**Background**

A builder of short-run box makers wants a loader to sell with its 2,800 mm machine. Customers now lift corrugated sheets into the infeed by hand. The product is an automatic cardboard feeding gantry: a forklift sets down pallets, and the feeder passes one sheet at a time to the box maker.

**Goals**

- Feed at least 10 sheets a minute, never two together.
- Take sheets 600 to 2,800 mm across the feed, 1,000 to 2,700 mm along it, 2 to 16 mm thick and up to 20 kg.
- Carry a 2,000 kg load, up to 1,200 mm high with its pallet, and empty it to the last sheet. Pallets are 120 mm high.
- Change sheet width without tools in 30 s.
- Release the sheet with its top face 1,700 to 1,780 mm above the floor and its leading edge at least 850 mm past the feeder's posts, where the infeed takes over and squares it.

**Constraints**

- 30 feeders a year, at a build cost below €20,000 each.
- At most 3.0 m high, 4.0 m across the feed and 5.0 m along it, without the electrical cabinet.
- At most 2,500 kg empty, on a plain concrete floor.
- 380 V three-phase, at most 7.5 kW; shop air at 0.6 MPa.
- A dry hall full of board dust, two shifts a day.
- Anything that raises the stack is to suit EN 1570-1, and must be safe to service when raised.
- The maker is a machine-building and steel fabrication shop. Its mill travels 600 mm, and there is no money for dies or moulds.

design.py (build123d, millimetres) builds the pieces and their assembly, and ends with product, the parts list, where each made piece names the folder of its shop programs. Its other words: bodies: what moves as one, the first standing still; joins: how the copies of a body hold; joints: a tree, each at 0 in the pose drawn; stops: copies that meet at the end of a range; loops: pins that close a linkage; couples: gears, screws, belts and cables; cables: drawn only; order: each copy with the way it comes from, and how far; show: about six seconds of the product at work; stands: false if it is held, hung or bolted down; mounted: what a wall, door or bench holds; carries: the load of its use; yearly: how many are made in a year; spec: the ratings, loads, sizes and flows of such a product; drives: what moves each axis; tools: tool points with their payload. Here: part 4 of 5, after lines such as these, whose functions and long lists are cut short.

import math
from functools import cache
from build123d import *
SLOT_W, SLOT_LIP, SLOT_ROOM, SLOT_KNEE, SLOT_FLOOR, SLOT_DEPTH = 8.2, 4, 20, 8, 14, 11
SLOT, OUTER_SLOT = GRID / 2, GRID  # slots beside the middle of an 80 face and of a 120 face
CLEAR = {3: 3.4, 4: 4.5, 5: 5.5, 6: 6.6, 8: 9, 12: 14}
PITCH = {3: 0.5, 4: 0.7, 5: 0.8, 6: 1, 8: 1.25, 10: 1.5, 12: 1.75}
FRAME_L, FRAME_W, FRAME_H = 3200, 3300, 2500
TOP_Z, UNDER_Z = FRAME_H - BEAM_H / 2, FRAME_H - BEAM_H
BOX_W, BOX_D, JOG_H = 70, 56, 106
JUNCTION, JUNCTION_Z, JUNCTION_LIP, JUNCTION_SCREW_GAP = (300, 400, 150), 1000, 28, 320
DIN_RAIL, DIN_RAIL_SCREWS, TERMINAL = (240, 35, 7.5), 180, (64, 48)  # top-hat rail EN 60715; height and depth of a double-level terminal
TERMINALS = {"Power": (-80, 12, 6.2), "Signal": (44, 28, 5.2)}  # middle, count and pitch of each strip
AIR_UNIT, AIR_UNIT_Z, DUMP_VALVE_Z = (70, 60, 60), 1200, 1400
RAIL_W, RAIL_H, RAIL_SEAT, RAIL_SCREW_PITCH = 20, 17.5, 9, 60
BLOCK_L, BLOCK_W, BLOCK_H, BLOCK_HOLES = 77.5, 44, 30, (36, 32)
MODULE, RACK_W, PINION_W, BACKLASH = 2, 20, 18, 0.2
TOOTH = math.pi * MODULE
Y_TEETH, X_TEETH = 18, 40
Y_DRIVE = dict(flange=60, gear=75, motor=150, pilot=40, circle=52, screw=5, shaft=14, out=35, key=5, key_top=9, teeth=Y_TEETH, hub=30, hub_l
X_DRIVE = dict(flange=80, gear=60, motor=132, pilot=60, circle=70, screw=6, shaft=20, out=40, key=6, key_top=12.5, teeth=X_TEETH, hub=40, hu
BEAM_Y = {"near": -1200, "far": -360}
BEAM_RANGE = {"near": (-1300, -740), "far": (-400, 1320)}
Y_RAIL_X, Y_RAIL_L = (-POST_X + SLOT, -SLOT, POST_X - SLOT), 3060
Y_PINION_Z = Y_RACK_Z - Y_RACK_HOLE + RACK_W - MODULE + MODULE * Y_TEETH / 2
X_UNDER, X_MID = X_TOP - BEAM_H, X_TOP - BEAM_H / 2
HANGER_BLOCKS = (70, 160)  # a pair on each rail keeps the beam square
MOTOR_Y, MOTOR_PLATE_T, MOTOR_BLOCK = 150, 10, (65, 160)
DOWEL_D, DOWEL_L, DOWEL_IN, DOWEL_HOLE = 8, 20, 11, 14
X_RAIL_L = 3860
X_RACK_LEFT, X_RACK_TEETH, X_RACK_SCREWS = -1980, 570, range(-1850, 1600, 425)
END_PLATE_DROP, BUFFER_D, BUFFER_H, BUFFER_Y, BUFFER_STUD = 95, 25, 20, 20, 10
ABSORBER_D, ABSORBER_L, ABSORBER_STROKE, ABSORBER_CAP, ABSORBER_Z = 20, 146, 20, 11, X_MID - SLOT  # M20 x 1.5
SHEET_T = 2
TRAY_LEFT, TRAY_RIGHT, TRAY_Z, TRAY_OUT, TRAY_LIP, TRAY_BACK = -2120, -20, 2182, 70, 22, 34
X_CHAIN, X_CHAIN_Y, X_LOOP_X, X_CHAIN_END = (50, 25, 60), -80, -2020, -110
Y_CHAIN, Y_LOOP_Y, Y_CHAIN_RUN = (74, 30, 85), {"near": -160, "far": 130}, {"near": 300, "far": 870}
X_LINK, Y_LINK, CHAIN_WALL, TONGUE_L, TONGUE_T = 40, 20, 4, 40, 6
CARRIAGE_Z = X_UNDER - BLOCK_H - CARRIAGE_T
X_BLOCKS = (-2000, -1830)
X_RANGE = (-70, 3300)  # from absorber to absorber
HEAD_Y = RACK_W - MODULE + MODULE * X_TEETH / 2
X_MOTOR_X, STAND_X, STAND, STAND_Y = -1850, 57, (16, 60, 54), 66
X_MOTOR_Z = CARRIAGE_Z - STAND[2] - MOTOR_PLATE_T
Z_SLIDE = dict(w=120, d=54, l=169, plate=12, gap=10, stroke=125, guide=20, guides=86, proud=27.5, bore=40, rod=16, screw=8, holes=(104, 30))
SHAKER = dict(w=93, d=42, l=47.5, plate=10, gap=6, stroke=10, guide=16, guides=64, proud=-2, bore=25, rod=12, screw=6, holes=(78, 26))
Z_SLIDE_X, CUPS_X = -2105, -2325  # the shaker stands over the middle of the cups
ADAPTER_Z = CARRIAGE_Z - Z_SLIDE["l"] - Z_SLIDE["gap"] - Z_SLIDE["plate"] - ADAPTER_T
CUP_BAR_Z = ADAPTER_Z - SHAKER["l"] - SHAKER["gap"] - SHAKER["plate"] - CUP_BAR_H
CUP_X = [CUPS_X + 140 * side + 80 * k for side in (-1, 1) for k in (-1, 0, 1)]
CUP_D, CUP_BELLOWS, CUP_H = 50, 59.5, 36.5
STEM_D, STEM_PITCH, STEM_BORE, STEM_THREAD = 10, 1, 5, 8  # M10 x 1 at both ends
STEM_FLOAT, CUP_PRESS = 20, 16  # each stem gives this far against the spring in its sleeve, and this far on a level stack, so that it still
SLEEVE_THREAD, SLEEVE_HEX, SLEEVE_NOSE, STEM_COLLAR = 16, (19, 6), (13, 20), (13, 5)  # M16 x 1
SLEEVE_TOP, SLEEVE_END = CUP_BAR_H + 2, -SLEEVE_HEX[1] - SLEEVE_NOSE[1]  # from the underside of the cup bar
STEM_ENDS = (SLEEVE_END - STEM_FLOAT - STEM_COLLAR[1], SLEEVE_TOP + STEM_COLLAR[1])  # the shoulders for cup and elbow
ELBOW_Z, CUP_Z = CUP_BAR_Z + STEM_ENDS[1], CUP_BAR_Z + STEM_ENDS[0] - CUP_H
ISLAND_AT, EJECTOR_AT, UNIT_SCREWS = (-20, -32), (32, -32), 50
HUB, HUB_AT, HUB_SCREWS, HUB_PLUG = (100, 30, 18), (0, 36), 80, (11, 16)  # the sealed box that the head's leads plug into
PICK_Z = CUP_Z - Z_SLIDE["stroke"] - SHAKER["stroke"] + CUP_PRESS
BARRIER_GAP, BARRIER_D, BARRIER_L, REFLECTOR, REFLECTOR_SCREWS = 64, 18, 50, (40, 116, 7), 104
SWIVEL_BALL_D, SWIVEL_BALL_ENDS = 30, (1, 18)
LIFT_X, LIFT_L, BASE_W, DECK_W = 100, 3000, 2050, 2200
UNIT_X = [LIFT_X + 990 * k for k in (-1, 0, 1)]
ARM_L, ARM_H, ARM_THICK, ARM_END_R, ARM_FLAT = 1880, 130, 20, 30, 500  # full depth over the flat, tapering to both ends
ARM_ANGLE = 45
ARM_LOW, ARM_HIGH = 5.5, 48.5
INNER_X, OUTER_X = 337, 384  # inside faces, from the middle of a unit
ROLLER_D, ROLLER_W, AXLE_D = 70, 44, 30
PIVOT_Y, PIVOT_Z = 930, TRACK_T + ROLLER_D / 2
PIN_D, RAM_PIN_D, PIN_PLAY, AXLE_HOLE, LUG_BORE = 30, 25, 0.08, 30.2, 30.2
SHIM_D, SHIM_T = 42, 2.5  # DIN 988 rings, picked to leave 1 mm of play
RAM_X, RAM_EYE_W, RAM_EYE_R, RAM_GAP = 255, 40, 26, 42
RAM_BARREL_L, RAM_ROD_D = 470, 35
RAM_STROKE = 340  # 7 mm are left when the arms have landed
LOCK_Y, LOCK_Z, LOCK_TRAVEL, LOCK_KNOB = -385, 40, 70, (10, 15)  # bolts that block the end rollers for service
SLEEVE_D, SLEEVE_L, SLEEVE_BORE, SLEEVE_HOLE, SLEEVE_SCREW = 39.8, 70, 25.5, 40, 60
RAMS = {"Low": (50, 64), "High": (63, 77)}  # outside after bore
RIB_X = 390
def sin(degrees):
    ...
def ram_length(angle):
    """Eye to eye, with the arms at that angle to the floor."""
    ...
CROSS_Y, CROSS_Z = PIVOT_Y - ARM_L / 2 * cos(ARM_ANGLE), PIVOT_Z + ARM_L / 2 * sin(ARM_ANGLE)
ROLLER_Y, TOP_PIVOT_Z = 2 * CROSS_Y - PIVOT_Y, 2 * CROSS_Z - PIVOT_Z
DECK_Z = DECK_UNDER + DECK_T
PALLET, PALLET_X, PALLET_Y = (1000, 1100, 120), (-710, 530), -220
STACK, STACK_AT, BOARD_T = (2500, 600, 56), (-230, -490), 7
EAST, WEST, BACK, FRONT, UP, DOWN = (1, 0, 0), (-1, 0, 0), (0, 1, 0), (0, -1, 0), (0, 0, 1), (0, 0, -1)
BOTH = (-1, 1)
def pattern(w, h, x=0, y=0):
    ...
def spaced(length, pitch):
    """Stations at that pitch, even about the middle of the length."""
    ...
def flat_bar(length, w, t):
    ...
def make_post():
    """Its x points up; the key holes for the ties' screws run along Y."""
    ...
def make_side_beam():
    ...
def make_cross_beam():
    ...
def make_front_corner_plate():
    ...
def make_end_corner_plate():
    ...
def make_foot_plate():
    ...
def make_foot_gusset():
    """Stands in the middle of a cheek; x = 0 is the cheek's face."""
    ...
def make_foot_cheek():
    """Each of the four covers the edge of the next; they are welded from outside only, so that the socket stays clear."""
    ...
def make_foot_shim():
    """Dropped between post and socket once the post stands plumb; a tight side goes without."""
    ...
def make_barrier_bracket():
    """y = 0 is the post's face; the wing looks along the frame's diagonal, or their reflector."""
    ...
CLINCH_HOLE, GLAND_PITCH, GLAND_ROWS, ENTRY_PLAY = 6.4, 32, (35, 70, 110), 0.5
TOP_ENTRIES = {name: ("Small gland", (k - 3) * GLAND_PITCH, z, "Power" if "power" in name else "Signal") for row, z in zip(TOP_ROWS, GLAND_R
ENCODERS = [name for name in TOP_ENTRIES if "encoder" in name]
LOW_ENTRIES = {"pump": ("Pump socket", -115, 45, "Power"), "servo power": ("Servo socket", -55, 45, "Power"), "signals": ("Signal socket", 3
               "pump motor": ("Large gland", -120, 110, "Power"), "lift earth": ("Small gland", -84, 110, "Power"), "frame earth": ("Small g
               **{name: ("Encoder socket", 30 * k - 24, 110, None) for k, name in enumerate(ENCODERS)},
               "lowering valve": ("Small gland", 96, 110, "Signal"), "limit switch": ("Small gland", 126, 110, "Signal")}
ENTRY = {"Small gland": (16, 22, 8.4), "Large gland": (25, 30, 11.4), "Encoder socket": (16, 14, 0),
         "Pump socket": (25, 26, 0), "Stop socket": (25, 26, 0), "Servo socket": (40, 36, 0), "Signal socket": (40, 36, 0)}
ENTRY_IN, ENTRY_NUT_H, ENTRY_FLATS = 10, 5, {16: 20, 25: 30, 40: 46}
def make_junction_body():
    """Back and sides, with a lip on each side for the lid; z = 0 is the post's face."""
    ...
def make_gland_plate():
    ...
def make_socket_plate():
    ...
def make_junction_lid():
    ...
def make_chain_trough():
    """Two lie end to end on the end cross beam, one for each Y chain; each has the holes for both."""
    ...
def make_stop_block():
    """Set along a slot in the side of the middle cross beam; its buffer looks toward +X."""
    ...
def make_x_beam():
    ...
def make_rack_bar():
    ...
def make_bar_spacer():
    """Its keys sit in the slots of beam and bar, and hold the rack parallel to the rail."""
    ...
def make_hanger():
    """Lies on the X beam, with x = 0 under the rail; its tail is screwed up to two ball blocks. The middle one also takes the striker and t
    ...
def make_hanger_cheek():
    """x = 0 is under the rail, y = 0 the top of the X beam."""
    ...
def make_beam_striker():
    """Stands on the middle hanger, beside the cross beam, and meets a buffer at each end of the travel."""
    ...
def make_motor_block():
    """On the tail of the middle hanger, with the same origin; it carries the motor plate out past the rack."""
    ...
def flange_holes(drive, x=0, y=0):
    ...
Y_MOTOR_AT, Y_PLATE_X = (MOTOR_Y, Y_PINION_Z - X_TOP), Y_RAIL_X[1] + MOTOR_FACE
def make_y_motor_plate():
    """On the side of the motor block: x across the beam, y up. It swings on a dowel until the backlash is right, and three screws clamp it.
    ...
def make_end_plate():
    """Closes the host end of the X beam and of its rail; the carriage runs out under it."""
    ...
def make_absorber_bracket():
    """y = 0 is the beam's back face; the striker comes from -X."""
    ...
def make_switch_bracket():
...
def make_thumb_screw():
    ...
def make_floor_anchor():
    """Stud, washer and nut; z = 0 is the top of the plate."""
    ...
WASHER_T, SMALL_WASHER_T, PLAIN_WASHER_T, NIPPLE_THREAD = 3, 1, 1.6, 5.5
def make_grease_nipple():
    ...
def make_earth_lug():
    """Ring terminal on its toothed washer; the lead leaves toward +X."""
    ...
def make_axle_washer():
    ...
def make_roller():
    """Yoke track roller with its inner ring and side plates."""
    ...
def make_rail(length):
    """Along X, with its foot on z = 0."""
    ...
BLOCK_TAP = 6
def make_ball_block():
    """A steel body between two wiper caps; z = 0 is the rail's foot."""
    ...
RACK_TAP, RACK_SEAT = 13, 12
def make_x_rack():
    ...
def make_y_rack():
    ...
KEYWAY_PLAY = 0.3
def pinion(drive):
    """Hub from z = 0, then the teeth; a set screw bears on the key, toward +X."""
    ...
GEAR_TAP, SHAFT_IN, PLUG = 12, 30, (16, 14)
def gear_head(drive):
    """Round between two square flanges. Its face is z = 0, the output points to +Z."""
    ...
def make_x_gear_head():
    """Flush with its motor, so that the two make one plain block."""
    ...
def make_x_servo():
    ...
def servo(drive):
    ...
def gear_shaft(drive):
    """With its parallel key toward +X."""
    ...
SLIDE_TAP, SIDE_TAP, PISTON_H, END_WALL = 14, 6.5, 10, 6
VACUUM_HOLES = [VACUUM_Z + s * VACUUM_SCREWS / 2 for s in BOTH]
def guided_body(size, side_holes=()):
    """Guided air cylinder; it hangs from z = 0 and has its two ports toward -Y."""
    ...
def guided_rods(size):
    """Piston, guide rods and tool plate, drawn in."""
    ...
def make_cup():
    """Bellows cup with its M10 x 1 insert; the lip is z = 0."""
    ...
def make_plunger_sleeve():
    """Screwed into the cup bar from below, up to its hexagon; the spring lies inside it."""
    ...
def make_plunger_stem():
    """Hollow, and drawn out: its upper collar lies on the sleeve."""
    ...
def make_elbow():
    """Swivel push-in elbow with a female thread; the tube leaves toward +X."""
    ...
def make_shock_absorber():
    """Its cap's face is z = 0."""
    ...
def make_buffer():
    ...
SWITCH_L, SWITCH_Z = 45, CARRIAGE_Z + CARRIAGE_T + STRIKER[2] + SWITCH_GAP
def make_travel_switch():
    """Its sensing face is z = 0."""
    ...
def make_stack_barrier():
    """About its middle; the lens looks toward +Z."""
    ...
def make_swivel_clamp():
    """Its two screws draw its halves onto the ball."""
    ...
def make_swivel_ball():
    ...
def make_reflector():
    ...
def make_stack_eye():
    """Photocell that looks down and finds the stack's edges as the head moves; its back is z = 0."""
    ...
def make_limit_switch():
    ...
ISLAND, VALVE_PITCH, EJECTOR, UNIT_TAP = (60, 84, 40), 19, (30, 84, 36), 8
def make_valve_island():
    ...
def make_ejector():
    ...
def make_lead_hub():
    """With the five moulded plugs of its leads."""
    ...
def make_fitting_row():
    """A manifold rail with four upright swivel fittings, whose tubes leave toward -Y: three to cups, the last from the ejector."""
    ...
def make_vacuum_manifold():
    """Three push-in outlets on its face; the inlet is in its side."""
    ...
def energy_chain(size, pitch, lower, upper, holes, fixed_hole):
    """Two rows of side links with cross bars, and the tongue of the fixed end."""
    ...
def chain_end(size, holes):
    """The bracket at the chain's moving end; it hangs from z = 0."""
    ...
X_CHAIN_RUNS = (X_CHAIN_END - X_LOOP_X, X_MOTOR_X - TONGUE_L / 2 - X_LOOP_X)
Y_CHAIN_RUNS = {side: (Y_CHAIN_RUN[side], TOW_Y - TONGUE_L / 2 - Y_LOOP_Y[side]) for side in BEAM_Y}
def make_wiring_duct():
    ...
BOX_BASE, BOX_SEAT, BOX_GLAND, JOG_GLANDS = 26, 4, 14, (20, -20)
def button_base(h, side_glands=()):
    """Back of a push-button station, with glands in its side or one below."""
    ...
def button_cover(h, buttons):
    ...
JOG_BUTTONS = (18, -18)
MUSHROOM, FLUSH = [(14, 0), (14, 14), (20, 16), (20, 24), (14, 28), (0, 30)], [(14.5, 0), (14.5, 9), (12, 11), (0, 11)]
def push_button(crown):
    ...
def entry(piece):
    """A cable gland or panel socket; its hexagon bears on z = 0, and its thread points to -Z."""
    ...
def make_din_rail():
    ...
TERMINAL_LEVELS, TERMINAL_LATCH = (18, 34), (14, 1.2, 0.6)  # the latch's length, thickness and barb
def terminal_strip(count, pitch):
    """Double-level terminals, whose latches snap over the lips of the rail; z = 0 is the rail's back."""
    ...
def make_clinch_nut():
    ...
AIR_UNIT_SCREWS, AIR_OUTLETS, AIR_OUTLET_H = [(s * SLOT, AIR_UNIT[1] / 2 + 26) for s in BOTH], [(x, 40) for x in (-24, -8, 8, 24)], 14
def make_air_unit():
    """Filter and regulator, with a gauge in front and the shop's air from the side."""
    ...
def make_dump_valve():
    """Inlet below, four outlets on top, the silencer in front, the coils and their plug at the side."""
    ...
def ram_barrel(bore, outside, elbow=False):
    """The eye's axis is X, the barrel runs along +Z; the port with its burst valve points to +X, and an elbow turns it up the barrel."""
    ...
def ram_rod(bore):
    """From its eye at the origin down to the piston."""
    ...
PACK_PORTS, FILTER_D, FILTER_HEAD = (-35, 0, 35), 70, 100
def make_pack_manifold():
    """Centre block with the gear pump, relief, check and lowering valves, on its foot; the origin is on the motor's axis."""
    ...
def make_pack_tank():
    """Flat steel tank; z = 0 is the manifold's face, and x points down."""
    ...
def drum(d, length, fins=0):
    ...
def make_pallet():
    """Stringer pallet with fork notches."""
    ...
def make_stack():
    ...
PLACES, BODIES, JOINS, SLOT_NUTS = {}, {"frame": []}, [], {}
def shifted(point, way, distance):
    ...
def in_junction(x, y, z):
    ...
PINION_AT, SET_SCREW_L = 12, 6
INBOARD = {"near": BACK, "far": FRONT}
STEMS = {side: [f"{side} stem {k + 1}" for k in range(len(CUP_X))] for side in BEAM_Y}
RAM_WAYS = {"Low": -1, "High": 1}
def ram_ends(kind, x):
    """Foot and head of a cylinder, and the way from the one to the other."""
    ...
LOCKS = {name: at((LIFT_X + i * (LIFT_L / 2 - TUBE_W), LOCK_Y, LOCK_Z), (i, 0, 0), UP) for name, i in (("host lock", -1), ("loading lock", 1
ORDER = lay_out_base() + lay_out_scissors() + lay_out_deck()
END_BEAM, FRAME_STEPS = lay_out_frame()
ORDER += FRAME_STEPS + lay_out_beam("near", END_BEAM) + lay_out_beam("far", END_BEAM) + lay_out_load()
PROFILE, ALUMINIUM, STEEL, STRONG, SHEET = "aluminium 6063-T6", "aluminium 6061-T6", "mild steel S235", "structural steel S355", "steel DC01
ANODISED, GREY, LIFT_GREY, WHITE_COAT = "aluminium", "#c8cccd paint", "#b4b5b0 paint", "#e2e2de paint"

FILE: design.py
def made(folder, material, finish, **more):
    return {"folder": folder, "material": material, "finish": finish, **more}


def bought(name, finish, material, grams, threads=(), **more):
    return {"bought": name, "finish": finish, "material": material, "grams": grams, **({"threads": list(threads)} if threads else {}), **more}


def thread(d, start, way, length, male=False, pitch=None):
    return {"male": male, "d": d, "pitch": pitch or PITCH[d], "from": list(start), "to": list(shifted(start, way, length))}


def gear_motor(axis, drive, name, grams, gear_finish):
    taps = [thread(drive["screw"], (*p, 0), DOWN, GEAR_TAP) for p in flange_holes(drive)]
    return {f"{axis} servo": bought(name, "black paint", "steel", grams[0]), f"{axis} gear head": bought(name, gear_finish, "steel", grams[1], taps),
            f"{axis} gear shaft": bought(name, "steel", "steel", grams[2])}


def stock_pinion(drive, grams):
    name = f"spur pinion module {MODULE}, {drive['teeth']} teeth, induction hardened, bore {drive['shaft']} H7 with DIN 6885 keyway, tapped for a set screw"
    hub = drive["hub"] / 2
    return bought(name, "blackened steel", "steel C45", grams, [thread(4, (hub, 0, drive["hub_l"] / 2), WEST, hub - drive["key_top"] - KEYWAY_PLAY)])


def guided_cylinder(piece, size, name, grams, side_holes=()):
    holes, low = pattern(*size["holes"]), -size["l"] - size["gap"] - size["plate"]
    taps = [thread(size["screw"], (*p, 0), DOWN, SLIDE_TAP) for p in holes] + [thread(4, (-size["w"] / 2, 0, z), EAST, SIDE_TAP) for z in side_holes]
    return {piece: bought(name, "aluminium", "aluminium", grams[0], taps),
            f"{piece} rods": bought(name, "chrome", "steel", grams[1], [thread(size["screw"], (*p, low), UP, size["plate"]) for p in holes])}


def linear_guide(axis, length):
    name = f"linear guide size 20, {length} long, with sealed ball blocks"
    taps = [thread(5, (x, 0, -NUT_NOSE), DOWN, NUT_DEPTH - NUT_NOSE) for x in spaced(length, RAIL_SCREW_PITCH)]
    return {f"{axis} rail": bought(name, "steel", "steel", round(2.2 * length)),
            f"{axis} nut bar": bought(f"slot nut bar for 8 mm slots, {length} long, tapped M5 every {RAIL_SCREW_PITCH}", "zinc steel", "steel", round(0.93 * length), taps),
            f"{axis} block": bought(name, "steel", "steel", 300, [thread(5, (*p, BLOCK_H), DOWN, BLOCK_TAP) for p in pattern(*BLOCK_HOLES)])}


def tongue_threads(x, z, way, holes):
    return [thread(5, (x, j * holes / 2, z), way, TONGUE_T) for j in BOTH]


def cylinder(kind, grams):
    name = f"hydraulic cylinder {RAMS[kind][0]}/{RAM_ROD_D} x {RAM_STROKE:.0f}, single acting, 16 MPa, with bushed eyes and burst valve"
    return {f"{kind} barrel": bought(name, "black paint", "steel", grams[0]), f"{kind} rod": bought(name, "chrome", "steel", grams[1])}


STOP, JOG = "emergency stop station, two NC contacts 24 V 6 A", "two-button station, NO contacts 24 V 6 A"
SMALL_CHAIN, LARGE_CHAIN = [f"energy chain {w} x {h}, R{r}, with strain-relief end brackets and M5 brass inserts" for w, h, r in (X_CHAIN, Y_CHAIN)]
PACK = "hydraulic power pack 380 V 4 kW, 16 L/min, relief at 12 MPa, with 20 L tank, filter, check valve, 24 V lowering valve with pressure-compensated flow control, and three outlets in common"
PLUNGER = f"spring plunger for a suction cup, M16 x 1, {STEM_FLOAT} stroke, 4 to 12 N, with inside spring and hollow stem M10 x 1"
BALL_MOUNT = "ball swivel mount for M18 x 1 sensors, 5 degrees each way, clamped by its two fixing screws"
ENTRY_NAMES = {"Small gland": ("cable gland M16 x 1.5, 4 to 8 mm", 20), "Large gland": ("cable gland M25 x 1.5, 9 to 14 mm", 50), "Encoder socket": ("shielded panel socket M12, 8 poles", 20),
               "Pump socket": ("panel plug M23, 6 poles, 630 V 28 A", 70), "Stop socket": ("panel socket M23, 19 poles, 24 V 8 A", 70),
               "Servo socket": ("shielded panel plug M40, 16 poles, 400 V 16 A", 170), "Signal socket": ("panel socket M40, 46 poles, 24 V 5 A", 170)}
SCREWS = sorted(name for name in PLACES if name.split()[0] in STANDARD)

PIECES = {
    "Post": made("post", PROFILE, ANODISED), "Side beam": made("side_beam", PROFILE, ANODISED), "Cross beam": made("cross_beam", PROFILE, ANODISED),
    "Front corner plate": made("front_corner_plate", STEEL, GREY), "End corner plate": made("end_corner_plate", STEEL, GREY),
    "Foot plate": made("foot_plate", STEEL, GREY), "Foot gusset": made("foot_gusset", STEEL, GREY), "Foot cheek": made("foot_cheek", STEEL, GREY),
    "Foot shim": made("foot_shim", "galvanised steel DX51D", "zinc steel"), "Barrier bracket": made("barrier_bracket", STEEL, GREY),
    "Junction body": made("junction_body", SHEET, GREY), "Gland plate": made("gland_plate", SHEET, GREY), "Socket plate": made("socket_plate", SHEET, GREY), "Junction lid": made("junction_lid", SHEET, GREY),
    "Chain trough": made("chain_trough", SHEET, GREY), "Stop block": made("stop_block", ALUMINIUM, ANODISED),
    "X beam": made("x_beam", PROFILE, ANODISED), "Rack bar": made("rack_bar", PROFILE, ANODISED), "Bar spacer": made("bar_spacer", ALUMINIUM, "#2c2d2e paint"),
    "Hanger": made("hanger", ALUMINIUM, ANODISED), "Hanger cheek": made("hanger_cheek", STEEL, GREY), "Y motor plate": made("y_motor_plate", ALUMINIUM, ANODISED),
    "End plate": made("end_plate", STEEL, GREY), "Chain tray": made("chain_tray", SHEET, GREY), "Cable trunk": made("cable_trunk", SHEET, GREY),
    "Beam striker": made("beam_striker", ALUMINIUM, ANODISED), "Motor block": made("motor_block", ALUMINIUM, ANODISED),
    "Tow plate": made("tow_plate", STEEL, WHITE_COAT), "Tow arm": made("tow_arm", STEEL, WHITE_COAT), "Tow tab": made("tow_tab", STEEL, WHITE_COAT),
    "Carriage plate": made("carriage_plate", ALUMINIUM, ANODISED), "Motor stand": made("motor_stand", ALUMINIUM, ANODISED), "X motor plate": made("x_motor_plate", ALUMINIUM, "black anodised aluminium"),
    "Chain arm": made("chain_arm", STEEL, GREY), "Tool plate": made("tool_plate", ALUMINIUM, ANODISED), "Valve box": made("valve_box", SHEET, GREY),
    "Switch bracket": made("switch_bracket", STEEL, GREY),
    "Striker": made("striker", ALUMINIUM, ANODISED), "Absorber bracket": made("absorber_bracket", STEEL, GREY),
    "Cup bar": made("cup_bar", ALUMINIUM, ANODISED),
    "Base long tube": made("long_tube", STEEL, LIFT_GREY), "Base end tube": made("base_end_tube", STEEL, LIFT_GREY),
    "Pivot plate": made("pivot_plate", STEEL, LIFT_GREY), "Mid track": made("mid_track", STEEL, LIFT_GREY), "End track": made("end_track", STEEL, LIFT_GREY),
    "Guide strip": made("guide_strip", STEEL, LIFT_GREY), "Base keeper": made("base_keeper", STEEL, LIFT_GREY), "Deck keeper": made("deck_keeper", STEEL, LIFT_GREY),
    "Rest block": made("rest_block", STEEL, LIFT_GREY), "Lock sleeve": made("lock_sleeve", STRONG, LIFT_GREY), "Lock bolt": made("lock_bolt", "alloy steel 42CrMo4", "zinc steel"),
    "Pack plate": made("pack_plate", STEEL, LIFT_GREY), "Pack gusset": made("pack_gusset", STEEL, LIFT_GREY), "Pivot lug": made("pivot_lug", STRONG, LIFT_GREY),
    "Outer arm": made("outer_arm", STRONG, LIFT_GREY), "Inner arm": made("inner_arm", STRONG, LIFT_GREY), "Pivot boss": made("pivot_boss", STRONG, LIFT_GREY),
    "End tube": made("end_tube", STRONG, LIFT_GREY), "Box beam": made("box_beam", STRONG, LIFT_GREY), "Link tube": made("link_tube", STRONG, LIFT_GREY),
    "Foot lug": made("foot_lug", STRONG, LIFT_GREY), "Head lug": made("head_lug", STRONG, LIFT_GREY),
    "Low axle": made("low_axle", STRONG, LIFT_GREY), "High axle": made("high_axle", STRONG, LIFT_GREY),
    "Pivot pin": made("pivot_pin", "alloy steel 42CrMo4", "zinc steel"), "Cylinder pin": made("cylinder_pin", "alloy steel 42CrMo4", "zinc steel"),
    "Centre pin": made("centre_pin", "alloy steel 42CrMo4", "zinc steel"), "Pivot bush": made("pivot_bush", "phosphor bronze", "bronze"),
    "Deck long tube": made("long_tube", STEEL, "#e0bc10 paint"), "Deck end tube": made("deck_end_tube", STEEL, LIFT_GREY),
    "Deck rib": made("deck_rib", STRONG, LIFT_GREY), "Deck plate": made("deck_plate", STEEL, LIFT_GREY),

    **gear_motor("Y", Y_DRIVE, "servo motor 220 V 400 W 1.27 N m with absolute encoder and 10:1 planetary gearbox", (1300, 950, 80), "aluminium"),
    **gear_motor("X", X_DRIVE, "servo motor 220 V 750 W 2.4 N m with absolute encoder and 10:1 planetary gearbox", (2400, 1900, 170), "black paint"),
    "Y pinion": stock_pinion(Y_DRIVE, 150), "X pinion": stock_pinion(X_DRIVE, 730),
    **linear_guide("Y", Y_RAIL_L), **linear_guide("X", X_RAIL_L),
    "Y rack": bought("gear rack module 2, 20 x 20, counterbored", "blackened steel", "steel", 7600),
    "X rack": bought("gear rack module 2, 20 x 20, tapped in the back", "blackened steel", "steel", 9700, [thread(6, (x - X_RACK_LEFT, 0, RACK_W / 2), BACK, RACK_TAP) for x in X_RACK_SCREWS]),
    **guided_cylinder("Lift cylinder", Z_SLIDE, "guided air cylinder 40 x 125 with cushions, reed switches and pilot check valve", (2300, 1600), VACUUM_HOLES),
    **guided_cylinder("Shaker", SHAKER, "guided air cylinder 25 x 10", (450, 400)),
    "Cup": bought("bellows suction cup 50 mm with M10 x 1 insert", "black rubber", "rubber NBR", 30, [thread(STEM_D, (0, 0, CUP_H), DOWN, STEM_THREAD, pitch=STEM_PITCH)]),
    "Plunger sleeve": bought(PLUNGER, "nickel", "brass", 50, [thread(SLEEVE_THREAD, (0, 0, SLEEVE_TOP), DOWN, SLEEVE_TOP, True, STEM_PITCH)]),
    "Plunger stem": bought(PLUNGER, "steel", "stainless steel", 50, [thread(STEM_D, (0, 0, z), way, STEM_THREAD, True, STEM_PITCH) for z, way in zip(STEM_ENDS, (DOWN, UP))]),
    "Fitting row": bought("vacuum manifold rail with four push-in swivel fittings, 8 mm in, three 6 mm out, each with a flow valve that shuts off an open cup", "#5a605c plastic", "aluminium", 210),
    "Lead hub": bought("passive distribution box IP67, 24 V 2 A, four M8 ports with lamps and one M12 trunk port, with M4 inserts", "#3c4044 plastic", "PBT-GF30", 110,
                       [thread(4, (s * HUB_SCREWS / 2, 0, 0), UP, UNIT_TAP) for s in BOTH]),
    "Elbow": bought("push-in swivel elbow, female M10 x 1, for 6 mm tube", "nickel", "brass", 22, [thread(STEM_D, (0, 0, 0), UP, STEM_THREAD + 1, pitch=STEM_PITCH)]),
    "Valve island": bought("valve island, three solenoid valves 24 V 1.5 W, with a 0.2 MPa regulator for the down stroke and a pilot outlet ahead of it", "#3c4a50 plastic", "aluminium", 420, [thread(4, (0, s * UNIT_SCREWS / 2, 0), UP, UNIT_TAP) for s in BOTH]),
    "Ejector": bought("multistage vacuum ejector with two vacuum ports, filter, blow-off port, 24 V supply valve, vacuum switch and M4 inserts", "#2a5fa8 plastic", "PA6", 180, [thread(4, (0, s * UNIT_SCREWS / 2, 0), UP, UNIT_TAP) for s in BOTH]),
    "Stack eye": bought("photocell 24 V with background suppression", "black plastic", "ABS", 20),
    "Travel switch": bought("inductive sensor M12 x 1, 24 V, 4 mm on all metals", "nickel", "brass", 25, [thread(12, (0, 0, 0), UP, SWITCH_L, True, 1)]),
    "Limit switch": bought("inductive block sensor 24 V, 15 mm", "#e07a10 plastic", "PBT-GF30", 90),
    "Stack barrier": bought("retro-reflective laser photocell M18 x 1, 24 V, 10 m", "nickel", "brass", 60, [thread(BARRIER_D, (0, 0, -BARRIER_L / 2), UP, BARRIER_L, True, 1)]),
    "Barrier nut": bought("sensor nut M18 x 1", "nickel", "brass", 8, [thread(BARRIER_D, (0, 0, 0), UP, BARRIER_NUT_H, pitch=1)]),
    "Swivel clamp": bought(BALL_MOUNT, "black plastic", "PBT-GF30", 25),
    "Swivel ball": bought(BALL_MOUNT, "black plastic", "PBT-GF30", 10, [thread(BARRIER_D, (0, 0, SWIVEL_BALL_ENDS[0]), UP, SWIVEL_BALL_ENDS[1] - SWIVEL_BALL_ENDS[0], pitch=1)]),
    "Reflector": bought("prism reflector 40 x 116", "#d8d8d4 plastic", "acrylic", 25),
    "Shock absorber": bought("hydraulic shock absorber M20 x 1.5, 20 stroke, 60 J, with plastic cap", "blackened steel", "steel", 230,
                             [thread(ABSORBER_D, (0, 0, ABSORBER_L), DOWN, ABSORBER_L - ABSORBER_CAP - ABSORBER_STROKE, True, 1.5)]),
    "Thumb screw": bought("knurled thumb screw DIN 464 M8 x 16", "zinc steel", "steel", 55, [thread(8, (0, 0, 0), DOWN, THUMB_L, True)]),
    "Floor anchor": bought("wedge anchor M12 with nut and washer", "zinc steel", "steel", 50),
    "Shim ring": bought("shim ring DIN 988 30 x 42 x 2.5", "steel", "steel", 13),
    "Buffer": bought("rubber buffer 25 x 20 with M6 stud", "black rubber", "rubber NR", 20, [thread(6, (0, 0, 0), DOWN, BUFFER_STUD, True)]),
    "Grease nipple": bought("grease nipple DIN 71412 A M6", "zinc steel", "steel", 3, [thread(6, (0, 0, 0), DOWN, NIPPLE_THREAD, True)]),
    "Earth lug": bought("ring terminal M8 for 6 mm2, with toothed washer", "tin", "copper", 5),
    "X chain": bought(SMALL_CHAIN, "black plastic", "PA6", 900, tongue_threads(X_CHAIN_RUNS[0] + TONGUE_L / 2, -X_CHAIN[2] - X_CHAIN[1] / 2, UP, X_CHAIN_HOLES)),
    "X chain end": bought(SMALL_CHAIN, "black plastic", "PA6", 15, tongue_threads(0, 0, DOWN, X_CHAIN_HOLES)),
    **{f"{side.title()} Y chain": bought(LARGE_CHAIN, "black plastic", "PA6", round(0.6 * sum(runs) + 160)) for side, runs in Y_CHAIN_RUNS.items()},
    "Y chain end": bought(LARGE_CHAIN, "black plastic", "PA6", 20, tongue_threads(0, 0, DOWN, 2 * SLOT)),
    "Vacuum manifold": bought("push-in vacuum manifold, 8 mm in, three 6 mm out, each with a flow valve that shuts off an open cup", "aluminium", "aluminium", 90),
    "Wiring duct": bought("slotted wiring duct 40 x 40", "light grey plastic", "PVC", 250),
    "Stop base": bought(STOP, "black plastic", "PC", 70), "Stop cover": bought(STOP, "#f0c010 plastic", "PC", 60), "Stop button": bought(STOP, "#c8281e plastic", "PC", 60),
    "Jog base": bought(JOG, "black plastic", "PC", 90), "Jog cover": bought(JOG, "#e4e6e0 plastic", "PC", 80),
    "Up button": bought(JOG, "#14785a plastic", "PC", 30), "Down button": bought(JOG, "black plastic", "PC", 30),
    "DIN rail": bought(f"top-hat rail EN 60715, 35 x 7.5, {DIN_RAIL[0]} long", "zinc steel", "steel", 90),
    "Power terminals": bought("12 double-level terminal blocks 4 mm2, 500 V 32 A, with earth blocks and end clamps", "#8a8e90 plastic", "PA6", 260),
    "Signal terminals": bought("28 double-level terminal blocks 2.5 mm2 for 24 V, with end clamps", "#8a8e90 plastic", "PA6", 400),
    **{piece: bought(name, "nickel", "brass", grams, [thread(ENTRY[piece][0], (0, 0, 0), DOWN, ENTRY_IN, True, 1.5)]) for piece, (name, grams) in ENTRY_NAMES.items()},
    **{f"Lock nut M{d}": bought(f"gland lock nut M{d} x 1.5", "nickel", "brass", round(0.4 * d), [thread(d, (0, 0, 0), UP, ENTRY_NUT_H, pitch=1.5)]) for d in ENTRY_FLATS},
    "Air unit": bought("filter regulator G1/4 with lockable shut-off and gauge, 0.6 MPa", "aluminium", "aluminium", 600),
    "Dump valve": bought("two-channel safety exhaust and soft-start solenoid valve G1/4, 24 V 2 x 1.5 W, with pressure switch, silencer and four outlets", "#3c4a50 plastic", "aluminium", 900),
    **cylinder("Low", (5200, 4200)), **cylinder("High", (7000, 4500)),
    "Pack manifold": bought(PACK, "#30353a paint", "aluminium", 14000), "Pack motor": bought(PACK, "#30353a paint", "aluminium", 27000),
    "Pack tank": bought(PACK, "#30353a paint", "steel", 24000), "Pack filter": bought(PACK, "#b02424 paint", "steel", 2500),
    "Roller": bought("sealed needle track roller 30 x 70 x 44", "steel", "steel", 980),
    "Axle washer": bought("washer 10.5 x 40 x 3", "zinc steel", "steel", 28),
    **{f"Circlip {d}": bought(f"circlip DIN 471 {d}", "blackened steel", "spring steel", grams, flexible=True) for d, grams in ((PIN_D, 4), (RAM_PIN_D, 2.4))},
    **{f"Slot nut M{d}": bought(f"slot nut M{d} for 8 mm slots", "zinc steel", "steel", 14, [thread(d, (0, 0, -NUT_NOSE if d < 8 else -SLOT_LIP), DOWN, NUT_DEPTH - (NUT_NOSE if d < 8 else SLOT_LIP))]) for d in (4, 5, 6, 8)},
    **{name: {"bought": f"{STANDARD[name.split()[0]]} {name.split()[-1]}", "finish": "zinc steel"} for name in SCREWS},
    "Set screw M4x6": {"bought": "ISO4026 M4x6"}, "Nut M6": {"bought": "ISO7040 M6"}, "Switch nut": {"bought": "ISO4035 M12x1"}, "Absorber nut": {"bought": "ISO4035 M20x1.5"},
    **{f"Washer M{d}": {"bought": f"ISO7089 M{d}"} for d in (5, 6, 8)},
    "Clinch nut": {"bought": "CLINCH M5"}, "Dowel": {"bought": f"ISO2338 {DOWEL_D}x{DOWEL_L}"},
    "Pallet": bought("stringer pallet 1000 x 1100", "pine", "pine", 16000, prop=True),
    "Board stack": bought("corrugated board, eight sheets", "#a07848 card", "card", 11000, prop=True),
    "Top sheet": bought("corrugated board sheet", "#a07848 card", "card", 1400, prop=True),
}


def copies(piece, shape):
    return [where * shape for where in PLACES[piece]]


if __name__ == "__main__":
    assembly = Compound(children=[
        *copies("Post", make_post()),  # Post
        *copies("Side beam", make_side_beam()),  # Side beam
        *copies("Cross beam", make_cross_beam()),  # Cross beam
        *copies("Front corner plate", make_front_corner_plate()),  # Front corner plate
        *copies("End corner plate", make_end_corner_plate()),  # End corner plate
        *copies("Foot plate", make_foot_plate()),  # Foot plate
        *copies("Foot gusset", make_foot_gusset()),  # Foot gusset
        *copies("Foot cheek", make_foot_cheek()),  # Foot cheek
        *copies("Foot shim", make_foot_shim()),  # Foot shim
        *copies("Barrier bracket", make_barrier_bracket()),  # Barrier bracket
        *copies("Junction body", make_junction_body()),  # Junction body
        *copies("Gland plate", make_gland_plate()),  # Gland plate
        *copies("Socket plate", make_socket_plate()),  # Socket plate
        *copies("Junction lid", make_junction_lid()),  # Junction lid
        *copies("Chain trough", make_chain_trough()),  # Chain trough
        *copies("Stop block", make_stop_block()),  # Stop block
        *copies("X beam", make_x_beam()),  # X beam
        *copies("Rack bar", make_rack_bar()),  # Rack bar
        *copies("Bar spacer", make_bar_spacer()),  # Bar spacer
        *copies("Hanger", make_hanger()),  # Hanger
        *copies("Hanger cheek", make_hanger_cheek()),  # Hanger cheek
        *copies("Y motor plate", make_y_motor_plate()),  # Y motor plate
        *copies("End plate", make_end_plate()),  # End plate
        *copies("Beam striker", make_beam_striker()),  # Beam striker
        *copies("Motor block", make_motor_block()),  # Motor block
        *copies("Tow plate", make_tow_plate()),  # Tow plate

        *copies("Tow arm", make_tow_arm()),  # Tow arm
        *copies("Tow tab", make_tow_tab()),  # Tow tab
        *copies("Chain tray", make_chain_tray()),  # Chain tray
        *copies("Cable trunk", make_cable_trunk()),  # Cable trunk
        *copies("Carriage plate", make_carriage_plate()),  # Carriage plate
        *copies("Motor stand", make_motor_stand()),  # Motor stand
        *copies("X motor plate", make_x_motor_plate()),  # X motor plate
        *copies("Chain arm", make_chain_arm()),  # Chain arm
        *copies("Tool plate", make_tool_plate()),  # Tool plate
        *copies("Valve box", make_valve_box()),  # Valve box
        *copies("Switch bracket", make_switch_bracket()),  # Switch bracket
        *copies("Absorber bracket", make_absorber_bracket()),  # Absorber bracket
        *copies("Striker", make_striker()),  # Striker
        *copies("Cup bar", make_cup_bar()),  # Cup bar
        *copies("Base long tube", make_long_tube()),  # Base long tube
        *copies("Base end tube", make_base_end_tube()),  # Base end tube
        *copies("Pivot plate", make_pivot_plate()),  # Pivot plate
        *copies("Mid track", make_mid_track()),  # Mid track
        *copies("End track", make_end_track()),  # End track
        *copies("Guide strip", make_guide_strip()),  # Guide strip
        *copies("Base keeper", make_base_keeper()),  # Base keeper
        *copies("Deck keeper", make_deck_keeper()),  # Deck keeper
        *copies("Rest block", make_rest_block()),  # Rest block
        *copies("Lock sleeve", make_lock_sleeve()),  # Lock sleeve
        *copies("Lock bolt", make_lock_bolt()),  # Lock bolt
        *copies("Pack plate", make_pack_plate()),  # Pack plate
        *copies("Pack gusset", make_pack_gusset()),  # Pack gusset
        *copies("Pivot lug", make_pivot_lug()),  # Pivot lug
        *copies("Outer arm", make_outer_arm()),  # Outer arm
        *copies("Inner arm", make_inner_arm()),  # Inner arm
        *copies("Pivot boss", make_pivot_boss()),  # Pivot boss
        *copies("End tube", make_end_tube()),  # End tube
        *copies("Box beam", make_box_beam()),  # Box beam
        *copies("Link tube", make_link_tube()),  # Link tube
        *copies("Foot lug", make_foot_lug()),  # Foot lug
        *copies("Head lug", make_head_lug()),  # Head lug
        *copies("Low axle", make_low_axle()),  # Low axle
        *copies("High axle", make_high_axle()),  # High axle
        *copies("Pivot pin", make_pivot_pin()),  # Pivot pin
        *copies("Centre pin", make_centre_pin()),  # Centre pin
        *copies("Cylinder pin", make_cylinder_pin()),  # Cylinder pin
        *copies("Pivot bush", make_pivot_bush()),  # Pivot bush
        *copies("Deck long tube", make_long_tube()),  # Deck long tube
        *copies("Deck end tube", make_deck_end_tube()),  # Deck end tube
        *copies("Deck rib", make_deck_rib()),  # Deck rib
        *copies("Deck plate", make_deck_plate()),  # Deck plate
        *copies("Y servo", servo(Y_DRIVE)),  # Y servo
        *copies("Y gear head", gear_head(Y_DRIVE)),  # Y gear head
        *copies("Y gear shaft", gear_shaft(Y_DRIVE)),  # Y gear shaft
        *copies("X servo", make_x_servo()),  # X servo
        *copies("X gear head", make_x_gear_head()),  # X gear head
        *copies("X gear shaft", gear_shaft(X_DRIVE)),  # X gear shaft
        *copies("Y rail", make_rail(Y_RAIL_L)),  # Y rail
        *copies("Y block", make_ball_block()),  # Y block
        *copies("Y nut bar", make_slot_nut(5, Y_RAIL_L)),  # Y nut bar
        *copies("X rail", make_rail(X_RAIL_L)),  # X rail
        *copies("X block", make_ball_block()),  # X block
        *copies("X nut bar", make_slot_nut(5, X_RAIL_L)),  # X nut bar
        *copies("X pinion", pinion(X_DRIVE)),  # X pinion
        *copies("Y pinion", pinion(Y_DRIVE)),  # Y pinion
        *copies("Y rack", make_y_rack()),  # Y rack
        *copies("X rack", make_x_rack()),  # X rack
        *copies("Lift cylinder", guided_body(Z_SLIDE, VACUUM_HOLES)),  # Lift cylinder
        *copies("Lift cylinder rods", guided_rods(Z_SLIDE)),  # Lift cylinder rods
        *copies("Shaker", guided_body(SHAKER)),  # Shaker
        *copies("Shaker rods", guided_rods(SHAKER)),  # Shaker rods
        *copies("Cup", make_cup()),  # Cup
        *copies("Plunger sleeve", make_plunger_sleeve()),  # Plunger sleeve
        *copies("Plunger stem", make_plunger_stem()),  # Plunger stem
        *copies("Elbow", make_elbow()),  # Elbow
        *copies("Fitting row", make_fitting_row()),  # Fitting row
        *copies("Lead hub", make_lead_hub()),  # Lead hub
        *copies("Valve island", make_valve_island()),  # Valve island
        *copies("Ejector", make_ejector()),  # Ejector
        *copies("Stack eye", make_stack_eye()),  # Stack eye
        *copies("Travel switch", make_travel_switch()),  # Travel switch
        *copies("Limit switch", make_limit_switch()),  # Limit switch
        *copies("Stack barrier", make_stack_barrier()),  # Stack barrier
        *copies("Swivel clamp", make_swivel_clamp()),  # Swivel clamp
        *copies("Swivel ball", make_swivel_ball()),  # Swivel ball
        *copies("Reflector", make_reflector()),  # Reflector
        *copies("Shock absorber", make_shock_absorber()),  # Shock absorber
        *copies("Buffer", make_buffer()),  # Buffer
        *copies("Grease nipple", make_grease_nipple()),  # Grease nipple
        *copies("Earth lug", make_earth_lug()),  # Earth lug
        *copies("X chain", energy_chain(X_CHAIN, X_LINK, *X_CHAIN_RUNS, X_CHAIN_HOLES, 5)),  # X chain
        *copies("X chain end", chain_end(X_CHAIN, X_CHAIN_HOLES)),  # X chain end
        *copies("Near Y chain", energy_chain(Y_CHAIN, Y_LINK, *Y_CHAIN_RUNS["near"], 2 * SLOT, CLEAR[5])),  # Near Y chain
        *copies("Far Y chain", energy_chain(Y_CHAIN, Y_LINK, *Y_CHAIN_RUNS["far"], 2 * SLOT, CLEAR[5])),  # Far Y chain
        *copies("Y chain end", chain_end(Y_CHAIN, 2 * SLOT)),  # Y chain end
        *copies("Vacuum manifold", make_vacuum_manifold()),  # Vacuum manifold
        *copies("Wiring duct", make_wiring_duct()),  # Wiring duct
        *copies("Stop base", button_base(BOX_W)),  # Stop base
        *copies("Stop cover", button_cover(BOX_W, [0])),  # Stop cover
        *copies("Stop button", push_button(MUSHROOM)),  # Stop button
        *copies("Jog base", button_base(JOG_H, JOG_GLANDS)),  # Jog base
        *copies("Jog cover", button_cover(JOG_H, JOG_BUTTONS)),  # Jog cover
        *copies("Up button", push_button(FLUSH)),  # Up button
        *copies("Down button", push_button(FLUSH)),  # Down button
        *copies("DIN rail", make_din_rail()),  # DIN rail
        *copies("Power terminals", terminal_strip(*TERMINALS["Power"][1:])),  # Power terminals
        *copies("Signal terminals", terminal_strip(*TERMINALS["Signal"][1:])),  # Signal terminals
        *copies("Small gland", entry("Small gland")),  # Small gland
        *copies("Large gland", entry("Large gland")),  # Large gland
        *copies("Encoder socket", entry("Encoder socket")),  # Encoder socket
        *copies("Pump socket", entry("Pump socket")),  # Pump socket
        *copies("Stop socket", entry("Stop socket")),  # Stop socket
        *copies("Servo socket", entry("Servo socket")),  # Servo socket
        *copies("Signal socket", entry("Signal socket")),  # Signal socket
        *copies("Lock nut M16", hex_nut(16, ENTRY_FLATS[16], ENTRY_NUT_H)),  # Lock nut M16
        *copies("Lock nut M25", hex_nut(25, ENTRY_FLATS[25], ENTRY_NUT_H)),  # Lock nut M25
        *copies("Lock nut M40", hex_nut(40, ENTRY_FLATS[40], ENTRY_NUT_H)),  # Lock nut M40
        *copies("Air unit", make_air_unit()),  # Air unit
        *copies("Dump valve", make_dump_valve()),  # Dump valve
        *copies("Low barrel", ram_barrel(*RAMS["Low"], elbow=True)),  # Low barrel
        *copies("Low rod", ram_rod(RAMS["Low"][0])),  # Low rod
        *copies("High barrel", ram_barrel(*RAMS["High"])),  # High barrel
        *copies("High rod", ram_rod(RAMS["High"][0])),  # High rod
        *copies("Pack manifold", make_pack_manifold()),  # Pack manifold
        *copies("Pack motor", drum(180, 330, 20)),  # Pack motor
        *copies("Pack tank", make_pack_tank()),  # Pack tank
        *copies("Pack filter", drum(FILTER_D, 220)),  # Pack filter
        *copies("Roller", make_roller()),  # Roller
        *copies("Axle washer", make_axle_washer()),  # Axle washer
        *copies("Shim ring", ring(PIN_D, SHIM_D, SHIM_T)),  # Shim ring
        *copies("Dowel", make_dowel()),  # Dowel
        *copies("Thumb screw", make_thumb_screw()),  # Thumb screw
        *copies("Floor anchor", make_floor_anchor()),  # Floor anchor
        *copies("Circlip 30", make_circlip(30)),  # Circlip 30
        *copies("Circlip 25", make_circlip(25)),  # Circlip 25
        *copies("Slot nut M4", make_slot_nut(4)),  # Slot nut M4
        *copies("Slot nut M5", make_slot_nut(5)),  # Slot nut M5
        *copies("Slot nut M6", make_slot_nut(6)),  # Slot nut M6
        *copies("Slot nut M8", make_slot_nut(8)),  # Slot nut M8
        *copies("Button screw M10x20", make_screw("Button screw M10x20")),  # Button screw M10x20
        *copies("Button screw M4x10", make_screw("Button screw M4x10")),  # Button screw M4x10
        *copies("Button screw M4x20", make_screw("Button screw M4x20")),  # Button screw M4x20
        *copies("Button screw M4x8", make_screw("Button screw M4x8")),  # Button screw M4x8
        *copies("Button screw M5x10", make_screw("Button screw M5x10")),  # Button screw M5x10
        *copies("Button screw M5x8", make_screw("Button screw M5x8")),  # Button screw M5x8
        *copies("Button screw M6x12", make_screw("Button screw M6x12")),  # Button screw M6x12
        *copies("Button screw M6x16", make_screw("Button screw M6x16")),  # Button screw M6x16
        *copies("Button screw M8x12", make_screw("Button screw M8x12")),  # Button screw M8x12
        *copies("Button screw M8x16", make_screw("Button screw M8x16")),  # Button screw M8x16
        *copies("Button screw M8x25", make_screw("Button screw M8x25")),  # Button screw M8x25
        *copies("Cap screw M3x20", make_screw("Cap screw M3x20")),  # Cap screw M3x20
        *copies("Cap screw M4x12", make_screw("Cap screw M4x12")),  # Cap screw M4x12
        *copies("Cap screw M5x16", make_screw("Cap screw M5x16")),  # Cap screw M5x16
        *copies("Cap screw M5x20", make_screw("Cap screw M5x20")),  # Cap screw M5x20
        *copies("Cap screw M6x20", make_screw("Cap screw M6x20")),  # Cap screw M6x20
        *copies("Cap screw M6x25", make_screw("Cap screw M6x25")),  # Cap screw M6x25
        *copies("Cap screw M6x35", make_screw("Cap screw M6x35")),  # Cap screw M6x35
        *copies("Cap screw M6x40", make_screw("Cap screw M6x40")),  # Cap screw M6x40
        *copies("Cap screw M6x75", make_screw("Cap screw M6x75")),  # Cap screw M6x75
        *copies("Cap screw M8x16", make_screw("Cap screw M8x16")),  # Cap screw M8x16
        *copies("Cap screw M8x20", make_screw("Cap screw M8x20")),  # Cap screw M8x20
        *copies("Cap screw M8x25", make_screw("Cap screw M8x25")),  # Cap screw M8x25
        *copies("Cap screw M8x30", make_screw("Cap screw M8x30")),  # Cap screw M8x30
        *copies("Cap screw M8x90", make_screw("Cap screw M8x90")),  # Cap screw M8x90
        *copies("Set screw M4x6", make_set_screw(SET_SCREW_L)),  # Set screw M4x6
        *copies("Nut M6", hex_nut(6, 10, 7)),  # Nut M6
        *copies("Absorber nut", hex_nut(ABSORBER_D, 30, ABSORBER_NUT_H)),  # Absorber nut
        *copies("Barrier nut", hex_nut(BARRIER_D, 24, BARRIER_NUT_H)),  # Barrier nut
        *copies("Switch nut", hex_nut(12, 18, SWITCH_NUT_H)),  # Switch nut
        *copies("Washer M5", ring(5.3, 10, SMALL_WASHER_T)),  # Washer M5
        *copies("Washer M6", ring(6.4, 12, PLAIN_WASHER_T)),  # Washer M6
        *copies("Washer M8", ring(8.4, 16, PLAIN_WASHER_T)),  # Washer M8
        *copies("Clinch nut", make_clinch_nut()),  # Clinch nut
        *copies("Pallet", make_pallet()),  # Pallet
        *copies("Board stack", make_stack()),  # Board stack
        *copies("Top sheet", flat_bar(*STACK[:2], BOARD_T)),  # Top sheet
    ])

# ---------------------------------------------------------------- motion

RAM_NOW = ram_length(ARM_ANGLE)
LIFT_RANGE = [ram_length(angle) - RAM_NOW for angle in (ARM_LOW, ARM_HIGH)]
PIVOT_X = UNIT_X[1] - INNER_X - ARM_THICK / 2
ROLL_X = OUTER_X + ARM_THICK + ROLLER_W / 2
PICK_X, SHEET_TOP = 1100, DECK_Z + PALLET[2] + STACK[2] + BOARD_T
PICK_LIFT = ram_length(math.degrees(math.asin(sin(ARM_ANGLE) + (PICK_Z - SHEET_TOP) / ARM_L))) - RAM_NOW  # the top sheet at the lower barrier
CARRY = Vector(-PICK_X, 0, Z_SLIDE["stroke"] - CUP_PRESS)  # the top sheet's way from the stack to the host
SHEET_OUT, BEAM_CLEAR = 3800, 900
LOW_RAM, HIGH_RAM = (ram_ends(kind, UNIT_X[0] - RAM_X) for kind in RAM_WAYS)


def joint(name, kind, on, moves, point, axis, span=None, **more):
    return {"name": name, "type": kind, "on": on, "moves": moves, "at": list(point), "axis": list(axis), **({"range": list(span)} if span else {}), **more}


JOINTS = [joint("inner arms", "hinge", "frame", "inner arms", (PIVOT_X, PIVOT_Y, PIVOT_Z), EAST),
          joint("outer arms", "hinge", "inner arms", "outer arms", (PIVOT_X, CROSS_Y, CROSS_Z), EAST),
          joint("deck", "hinge", "outer arms", "deck", (UNIT_X[1] - OUTER_X - ARM_THICK / 2, PIVOT_Y, TOP_PIVOT_Z), EAST),
          joint("low barrels", "hinge", "outer arms", "low barrels", LOW_RAM[0], EAST),
          joint("lift", "slide", "low barrels", "low rods", LOW_RAM[1], LOW_RAM[2], LIFT_RANGE),
          joint("high barrels", "hinge", "outer arms", "high barrels", HIGH_RAM[0], EAST),
          joint("high rods", "slide", "high barrels", "high rods", HIGH_RAM[1], HIGH_RAM[2], LIFT_RANGE),
          joint("sheet", "slide", "deck", "sheet", (*STACK_AT, DECK_Z + PALLET[2] + STACK[2]), CARRY.normalized(), (0, SHEET_OUT), loose=True, after={"far beam": BEAM_CLEAR})]
ROLLING = {"type": "slot", "axis": list(EAST), "along": list(BACK)}
LOOPS = [{"between": ["frame", "outer arms"], "at": [UNIT_X[-1] + ROLL_X, ROLLER_Y, PIVOT_Z], **ROLLING},
         {"between": ["deck", "inner arms"], "at": [UNIT_X[-1] + RIB_X, ROLLER_Y, TOP_PIVOT_Z], **ROLLING},
         {"between": ["low rods", "inner arms"], "at": list(LOW_RAM[1]), "axis": list(EAST)},
         {"between": ["high rods", "inner arms"], "at": list(HIGH_RAM[1]), "axis": list(EAST)}]
STOPS = [{"joint": "lift", "at": end, "between": pair} for end, pair in zip(LIFT_RANGE, (["Outer arm-1", "Rest block-1"], ["Low rod-1", "Low barrel-1"]))]
for n, (lock, sleeve) in enumerate(LOCKS.items(), 1):
    bolt, clip = BODIES[lock]
    JOINTS.append(joint(lock, "slide", "frame", lock, (sleeve * Pos(0, 0, SLEEVE_L / 2)).position, -sleeve.z_axis.direction, (0, LOCK_TRAVEL),
                        after={"lift": LIFT_RANGE[1]}, holds_by=[f"Thumb screw-{n}", bolt]))
    STOPS += [{"joint": lock, "at": end, "between": [copy, f"Lock sleeve-{n}"]} for end, copy in ((0, clip), (LOCK_TRAVEL, bolt))]
# Twelve pistons, 30,480 mm2, at 10 MPa and at the relief valve's 12 MPa, where the pump takes the motor's 4 kW; 2,000 kg asks 7.1 MPa at the lowest.
# 16 L/min moves the rods 8.7 mm/s and the deck 32 mm/s on average.
DRIVES = [{"joint": "lift", "by": ["Low barrel-1", "Low rod-1"], "rated": 304000, "peak": 365000, "speed": 8.7, "brake": True}]
COUPLES, TOOLS = [], []
for n, (side, y0) in enumerate(BEAM_Y.items(), 1):
    beam, carriage, span = f"{side} beam", f"{side} carriage", [end - y0 for end in BEAM_RANGE[side]]
    JOINTS += [joint(beam, "slide", "frame", beam, (Y_RAIL_X[1], y0 + HANGER_BLOCKS[0], UNDER_Z - RAIL_H / 2), BACK, span, flexes=f"{side.title()} Y chain-1"),
               joint(f"{beam} pinion", "hinge", beam, f"{beam} pinion", (Y_PLATE_X + 2 * MOTOR_PLATE_T, y0 + MOTOR_Y, Y_PINION_Z), EAST),
               joint(carriage, "slide", beam, carriage, (X_BLOCKS[0], y0 + SLOT, X_UNDER - RAIL_H / 2), EAST, X_RANGE, flexes=f"X chain-{n}"),
               joint(f"{carriage} pinion", "hinge", carriage, f"{carriage} pinion", (X_MOTOR_X, y0 + HEAD_Y, X_MOTOR_Z - MOTOR_PLATE_T), UP),
               joint(f"{side} cups", "slide", carriage, f"{side} lifter", (Z_SLIDE_X, y0 + HEAD_Y, CARRIAGE_Z - Z_SLIDE["l"]), DOWN, (0, Z_SLIDE["stroke"])),
               joint(f"{side} shaker", "slide", f"{side} lifter", f"{side} cup bar", (CUPS_X, y0 + HEAD_Y, ADAPTER_Z - SHAKER["l"]), DOWN, (0, SHAKER["stroke"]))]
    COUPLES += [{"follows": f"{beam} pinion", "drive": beam, "ratio": -360 / (Y_TEETH * TOOTH), "between": [f"Y pinion-{n}", "Y rack-1"]},
                {"follows": f"{carriage} pinion", "drive": carriage, "ratio": -360 / (X_TEETH * TOOTH), "between": [f"X pinion-{n}", f"X rack-{n}"]}]
    STOPS += [*[{"joint": beam, "at": end, "between": [f"Beam striker-{n}", f"Buffer-{2 * n - 1 + k}"]} for k, end in enumerate(span)],
              *[{"joint": carriage, "at": end, "between": [f"Striker-{n}", f"Shock absorber-{2 * n - 1 + k}"]} for k, end in enumerate(X_RANGE)],
              *[{"joint": f"{side} {name}", "at": end, "between": [f"{piece} rods-{n}", f"{piece}-{n}"]}
                for name, piece, size in (("cups", "Lift cylinder", Z_SLIDE), ("shaker", "Shaker", SHAKER)) for end in (0, size["stroke"])]]
    for k, (stem, x) in enumerate(zip(STEMS[side], CUP_X)):
        m = len(CUP_X) * (n - 1) + k + 1
        JOINTS.append(joint(stem, "slide", f"{side} cup bar", stem, (x, y0 + HEAD_Y, CUP_BAR_Z), UP, (0, STEM_FLOAT)))
        STOPS += [{"joint": stem, "at": end, "between": [f"Plunger stem-{m}", f"Plunger sleeve-{m}"]} for end in (0, STEM_FLOAT)]
    # Y: 1.27 N m x 10 x 0.92 / 18 mm. X: 2.4 N m x 10 x 0.92 / 40 mm, 251 mm a turn. Air cylinders: the rod side at 0.6 and 0.7 MPa
    DRIVES += [{"joint": beam, "by": [f"Y servo-{n}", f"Y gear shaft-{n}"], "rated": 640, "peak": 1900, "speed": 100},
               {"joint": carriage, "by": [f"X servo-{n}", f"X gear shaft-{n}"], "rated": 550, "peak": 1600, "speed": 1200},
               {"joint": f"{side} cups", "by": [f"Lift cylinder-{n}", f"Lift cylinder rods-{n}"], "rated": 630, "peak": 730, "speed": 300, "brake": True},
               {"joint": f"{side} shaker", "by": [f"Shaker-{n}", f"Shaker rods-{n}"], "rated": 225, "peak": 260, "speed": 160}]
    TOOLS.append({"on": f"Cup bar-{n}", "at": [CUPS_X, y0 + HEAD_Y, CUP_Z], "payload_kg": 10})
TOOLS.append({"on": "Deck plate-2", "at": [LIFT_X, 0, DECK_Z], "payload_kg": 2000})


def both(name, value):
    return {f"{side} {name}": value for side in BEAM_Y}


EDGE_IN = 85  # from the sheet's edge to the cups
TO_EDGES = {f"{side} beam": STACK_AT[1] - INBOARD[side][1] * (STACK[1] / 2 - EDGE_IN) - HEAD_Y - y0 for side, y0 in BEAM_Y.items()}


def pressed(down):
    """How far the stems give while the cups are down on the stack."""
    return {stem: CUP_PRESS * down for stems in STEMS.values() for stem in stems}


SHOW = [{"move": {"lift": -230, **both("carriage", 2400), "near beam": -80, "far beam": BEAM_CLEAR}, "seconds": 1.6},
        {"move": {"lift": PICK_LIFT, **both("carriage", PICK_X), **both("shaker", SHAKER["stroke"]), **TO_EDGES}, "seconds": 1.6},
        {"move": {**both("cups", Z_SLIDE["stroke"]), **pressed(True)}, "seconds": 0.5},
        {"move": {**both("cups", Z_SLIDE["stroke"] - CUP_PRESS), **pressed(False)}, "seconds": 0.1},
        *[{"move": both("shaker", SHAKER["stroke"] * (k % 2)), "seconds": 0.12} for k in range(4)],
        {"move": {**both("carriage", 0), **both("cups", 0), "sheet": CARRY.length}, "seconds": 1.4},
        {"move": both("shaker", 0), "seconds": 0.4}]

# ---------------------------------------------------------------- cables, air lines and hoses
# The cabinet is left out. Its eight cables plug into the junction box on the far post at the loading end, and the shop's air into the air unit:
#   pump (6 poles), servo power (16 poles, shielded), signals (46 poles), stop circuit (19 poles) and four encoders (8 poles each, shielded, past the terminals).
# 380 V three-phase, 16 A, from the isolator: contactor and overload, then the pump motor (4 kW, 8.5 A) by 4 x 1.5 mm2.
# 220 V, 16 A, through two stop contactors: four servo drivers, each with its breaker and overload trip.
#   Each X servo takes 4 A, 12 A peak, by 4 x 1.0 mm2, each Y servo 2.8 A, 8.4 A peak, by 4 x 0.75 mm2;
#   each encoder has a shielded cable and a socket of its own to its driver. Level axes need no brake.
#   The travel switches go to the X drivers' limit inputs: 30 kg at 1.2 m/s stop in 50 of the 60 mm at rated force; without power an absorber takes the 22 J.
# 24 V, 5 A, from the cabinet's power supply: PLC and safety relay; the lowering valve (0.8 A, a PLC output) and the limit switch by their own leads;
#   the lower stack barrier and both jog stations (hold to run) to PLC inputs; each head's lead hub by a 10-core trunk, fused at 1 A.
#   The upper stack barrier lies in the pump contactor's coil circuit, past PLC and jog: dark or dead, it stops the lift 55 mm under the raised cups.
#   The hub passes four PLC outputs (63 mA each) to the valve island and the ejector, and returns the reed switches.
#   Its ports carry two signals each, on pins 4 and 2: both reeds; lift and shake coil; ejector valve and vacuum switch, by a twin lead, blow-off coil.
# Both stop buttons open two channels of the safety relay. At once it drops the pump contactor, the lowering valve and both coils of the dump valve (2 x 1.5 W),
#   which exhausts cylinders and ejectors, and it has the drivers brake; 0.3 s later it drops the stop contactors.
#   The head valves keep their state until the dump valve's pressure switch reports the lines empty; the pilot check valves only keep the cups from dropping.
# Earth: from the junction box one 6 mm2 lead to a screw of its own on the frame and one to the lift's base; each motor by its fourth core.
# Air, 0.6 MPa, through the dump valve: blue to each valve island (lift, shake, blow-off), red to each ejector. The cups go down at 0.2 MPa, 250 N;
#   the check valve's pilot is taken between lift valve and regulator, at the full pressure.
# Oil, 12 MPa: all twelve cylinders are on one line, and the welded arms and deck keep them in step. The empty deck gives 0.78 MPa at the top;
#   seals take 0.3, hoses 0.2 and the lowering valve 0.2 of it.
# The scissors are open, and need a fence on site. The deck lands 140 mm above the base, clear of toes.
# Ties hold the fixed runs to the slots, the arms, the tubes and the chains' end brackets, and are not drawn

BLACK, WHITE, GREY_LEAD, BLUE, RED, CLEAR_TUBE = "black rubber", "#e6e6e0 plastic", "#6c7072 plastic", "#1f5fc0 plastic", "#c8302a plastic", "#f0f2ee plastic"
EARTH = "#9cbc28 plastic"
BEND = 4  # diameters
CABLES = []


def cable(d, finish, *legs):
    """Each leg is a body and the corners that it carries; a fourth number on a corner is its own radius, a direction there makes it a point that a free span sweeps through."""
    way = [(body, Vector(p[:3]), p[3] if len(p) > 3 else BEND * d) for body, *points in legs for p in points]
    runs = [b[1] - a[1] for a, b in zip(way, way[1:])]
    wish = [0, *[0 if isinstance(r, tuple) else max(3, r * math.tan(math.radians(a.get_angle(b)) / 2)) for (_, _, r), a, b in zip(way[1:], runs, runs[1:])], 0]
    room = [1, *[min(1, run.length / max(a + b, 1e-6)) for run, a, b in zip(runs, wish, wish[1:])], 1]
    stations = []
    for k, (body, corner, r) in enumerate(way):
        for s, run in [(-1, run) for run in runs[k - 1:k]] + [(1, run) for run in runs[k:k + 1]]:
            point = corner + run.normalized() * s * wish[k] * min(room[k:k + 2])
            if not stations or (point - stations[-1][1]).length > 2:
                stations.append((body, point, Vector(r) if isinstance(r, tuple) else run.normalized()))
    CABLES.append({"d": d, "finish": finish, "through": [[body, [round(c, 1) for c in p], [round(c, 3) for c in to]] for body, p, to in stations]})


def lanes(sizes):
    """Lines side by side, about their middle."""
    return [sum(sizes[:k]) + d / 2 - sum(sizes) / 2 + 0.3 * (k - (len(sizes) - 1) / 2) for k, d in enumerate(sizes)]


def from_junction(name, side=1):
    """A line's way inside the junction box, from its terminal to the outer end of its gland or the inner end of its socket; side is 1 at the top and -1 at the bottom.
    An encoder's line passes the terminals, and starts at its own socket."""
    piece, x, z, strip = (TOP_ENTRIES if side > 0 else LOW_ENTRIES)[name]
    (middle, count, pitch), wall, (_, high, bore) = TERMINALS[strip], JUNCTION[1] / 2, ENTRY[piece]
    way = [(x, side * (wall - 45), z), (x, side * (wall + high if bore else wall - ENTRY_IN), z)]
    if name in ENCODERS:
        _, u, v, _ = LOW_ENTRIES[name]
        return [in_junction(*p) for p in [(u, ENTRY_IN - wall, v), (u, 45 - wall, v), *way]]
    front, reach = z > GLAND_ROWS[1], (count - 3) * pitch / 2
    u, v = min(max(x, middle - reach), middle + reach) + 1.5 * pitch * front, SHEET_T + TERMINAL_LEVELS[z >= GLAND_ROWS[1]]
    return [in_junction(*p) for p in [(u, side * TERMINAL[0] / 2, v), (u, side * (TERMINAL[0] / 2 + 35), v), *way]]


def air_port(module, x, z, side=1):
    """On top of the air unit or the dump valve, or under it."""
    return tuple((module * Pos(x, side * (AIR_UNIT[1] / 2 + AIR_OUTLET_H), z)).position)


# What runs to each beam, in its order across the Y chain, and what goes on to the head, in its order across the X chain
LINES = {"X power": (8, BLACK), "X encoder": (6, BLACK), "ejector air": (8, RED), "trunk": (6, GREY_LEAD), "valve air": (8, BLUE), "Y power": (7, WHITE), "Y encoder": (6, BLACK), "host limit": (4, BLACK), "loading limit": (4, BLACK)}
HEAD_LINES, AIR_LINES = ["X power", "X encoder", "trunk", "ejector air", "valve air"], ["ejector air", "valve air"]
Y_LANES, X_LANES = (dict(zip(lines, lanes([LINES[line][0] for line in lines]))) for lines in (LINES, HEAD_LINES))
Y_LOW, Y_HIGH = FRAME_H + SHEET_T + Y_CHAIN[1] / 2, Y_CHAIN_TOP - Y_CHAIN[1] / 2
X_LOW, X_HIGH = TRAY_Z + SHEET_T + X_CHAIN[1] / 2, X_CHAIN_TOP - X_CHAIN[1] / 2
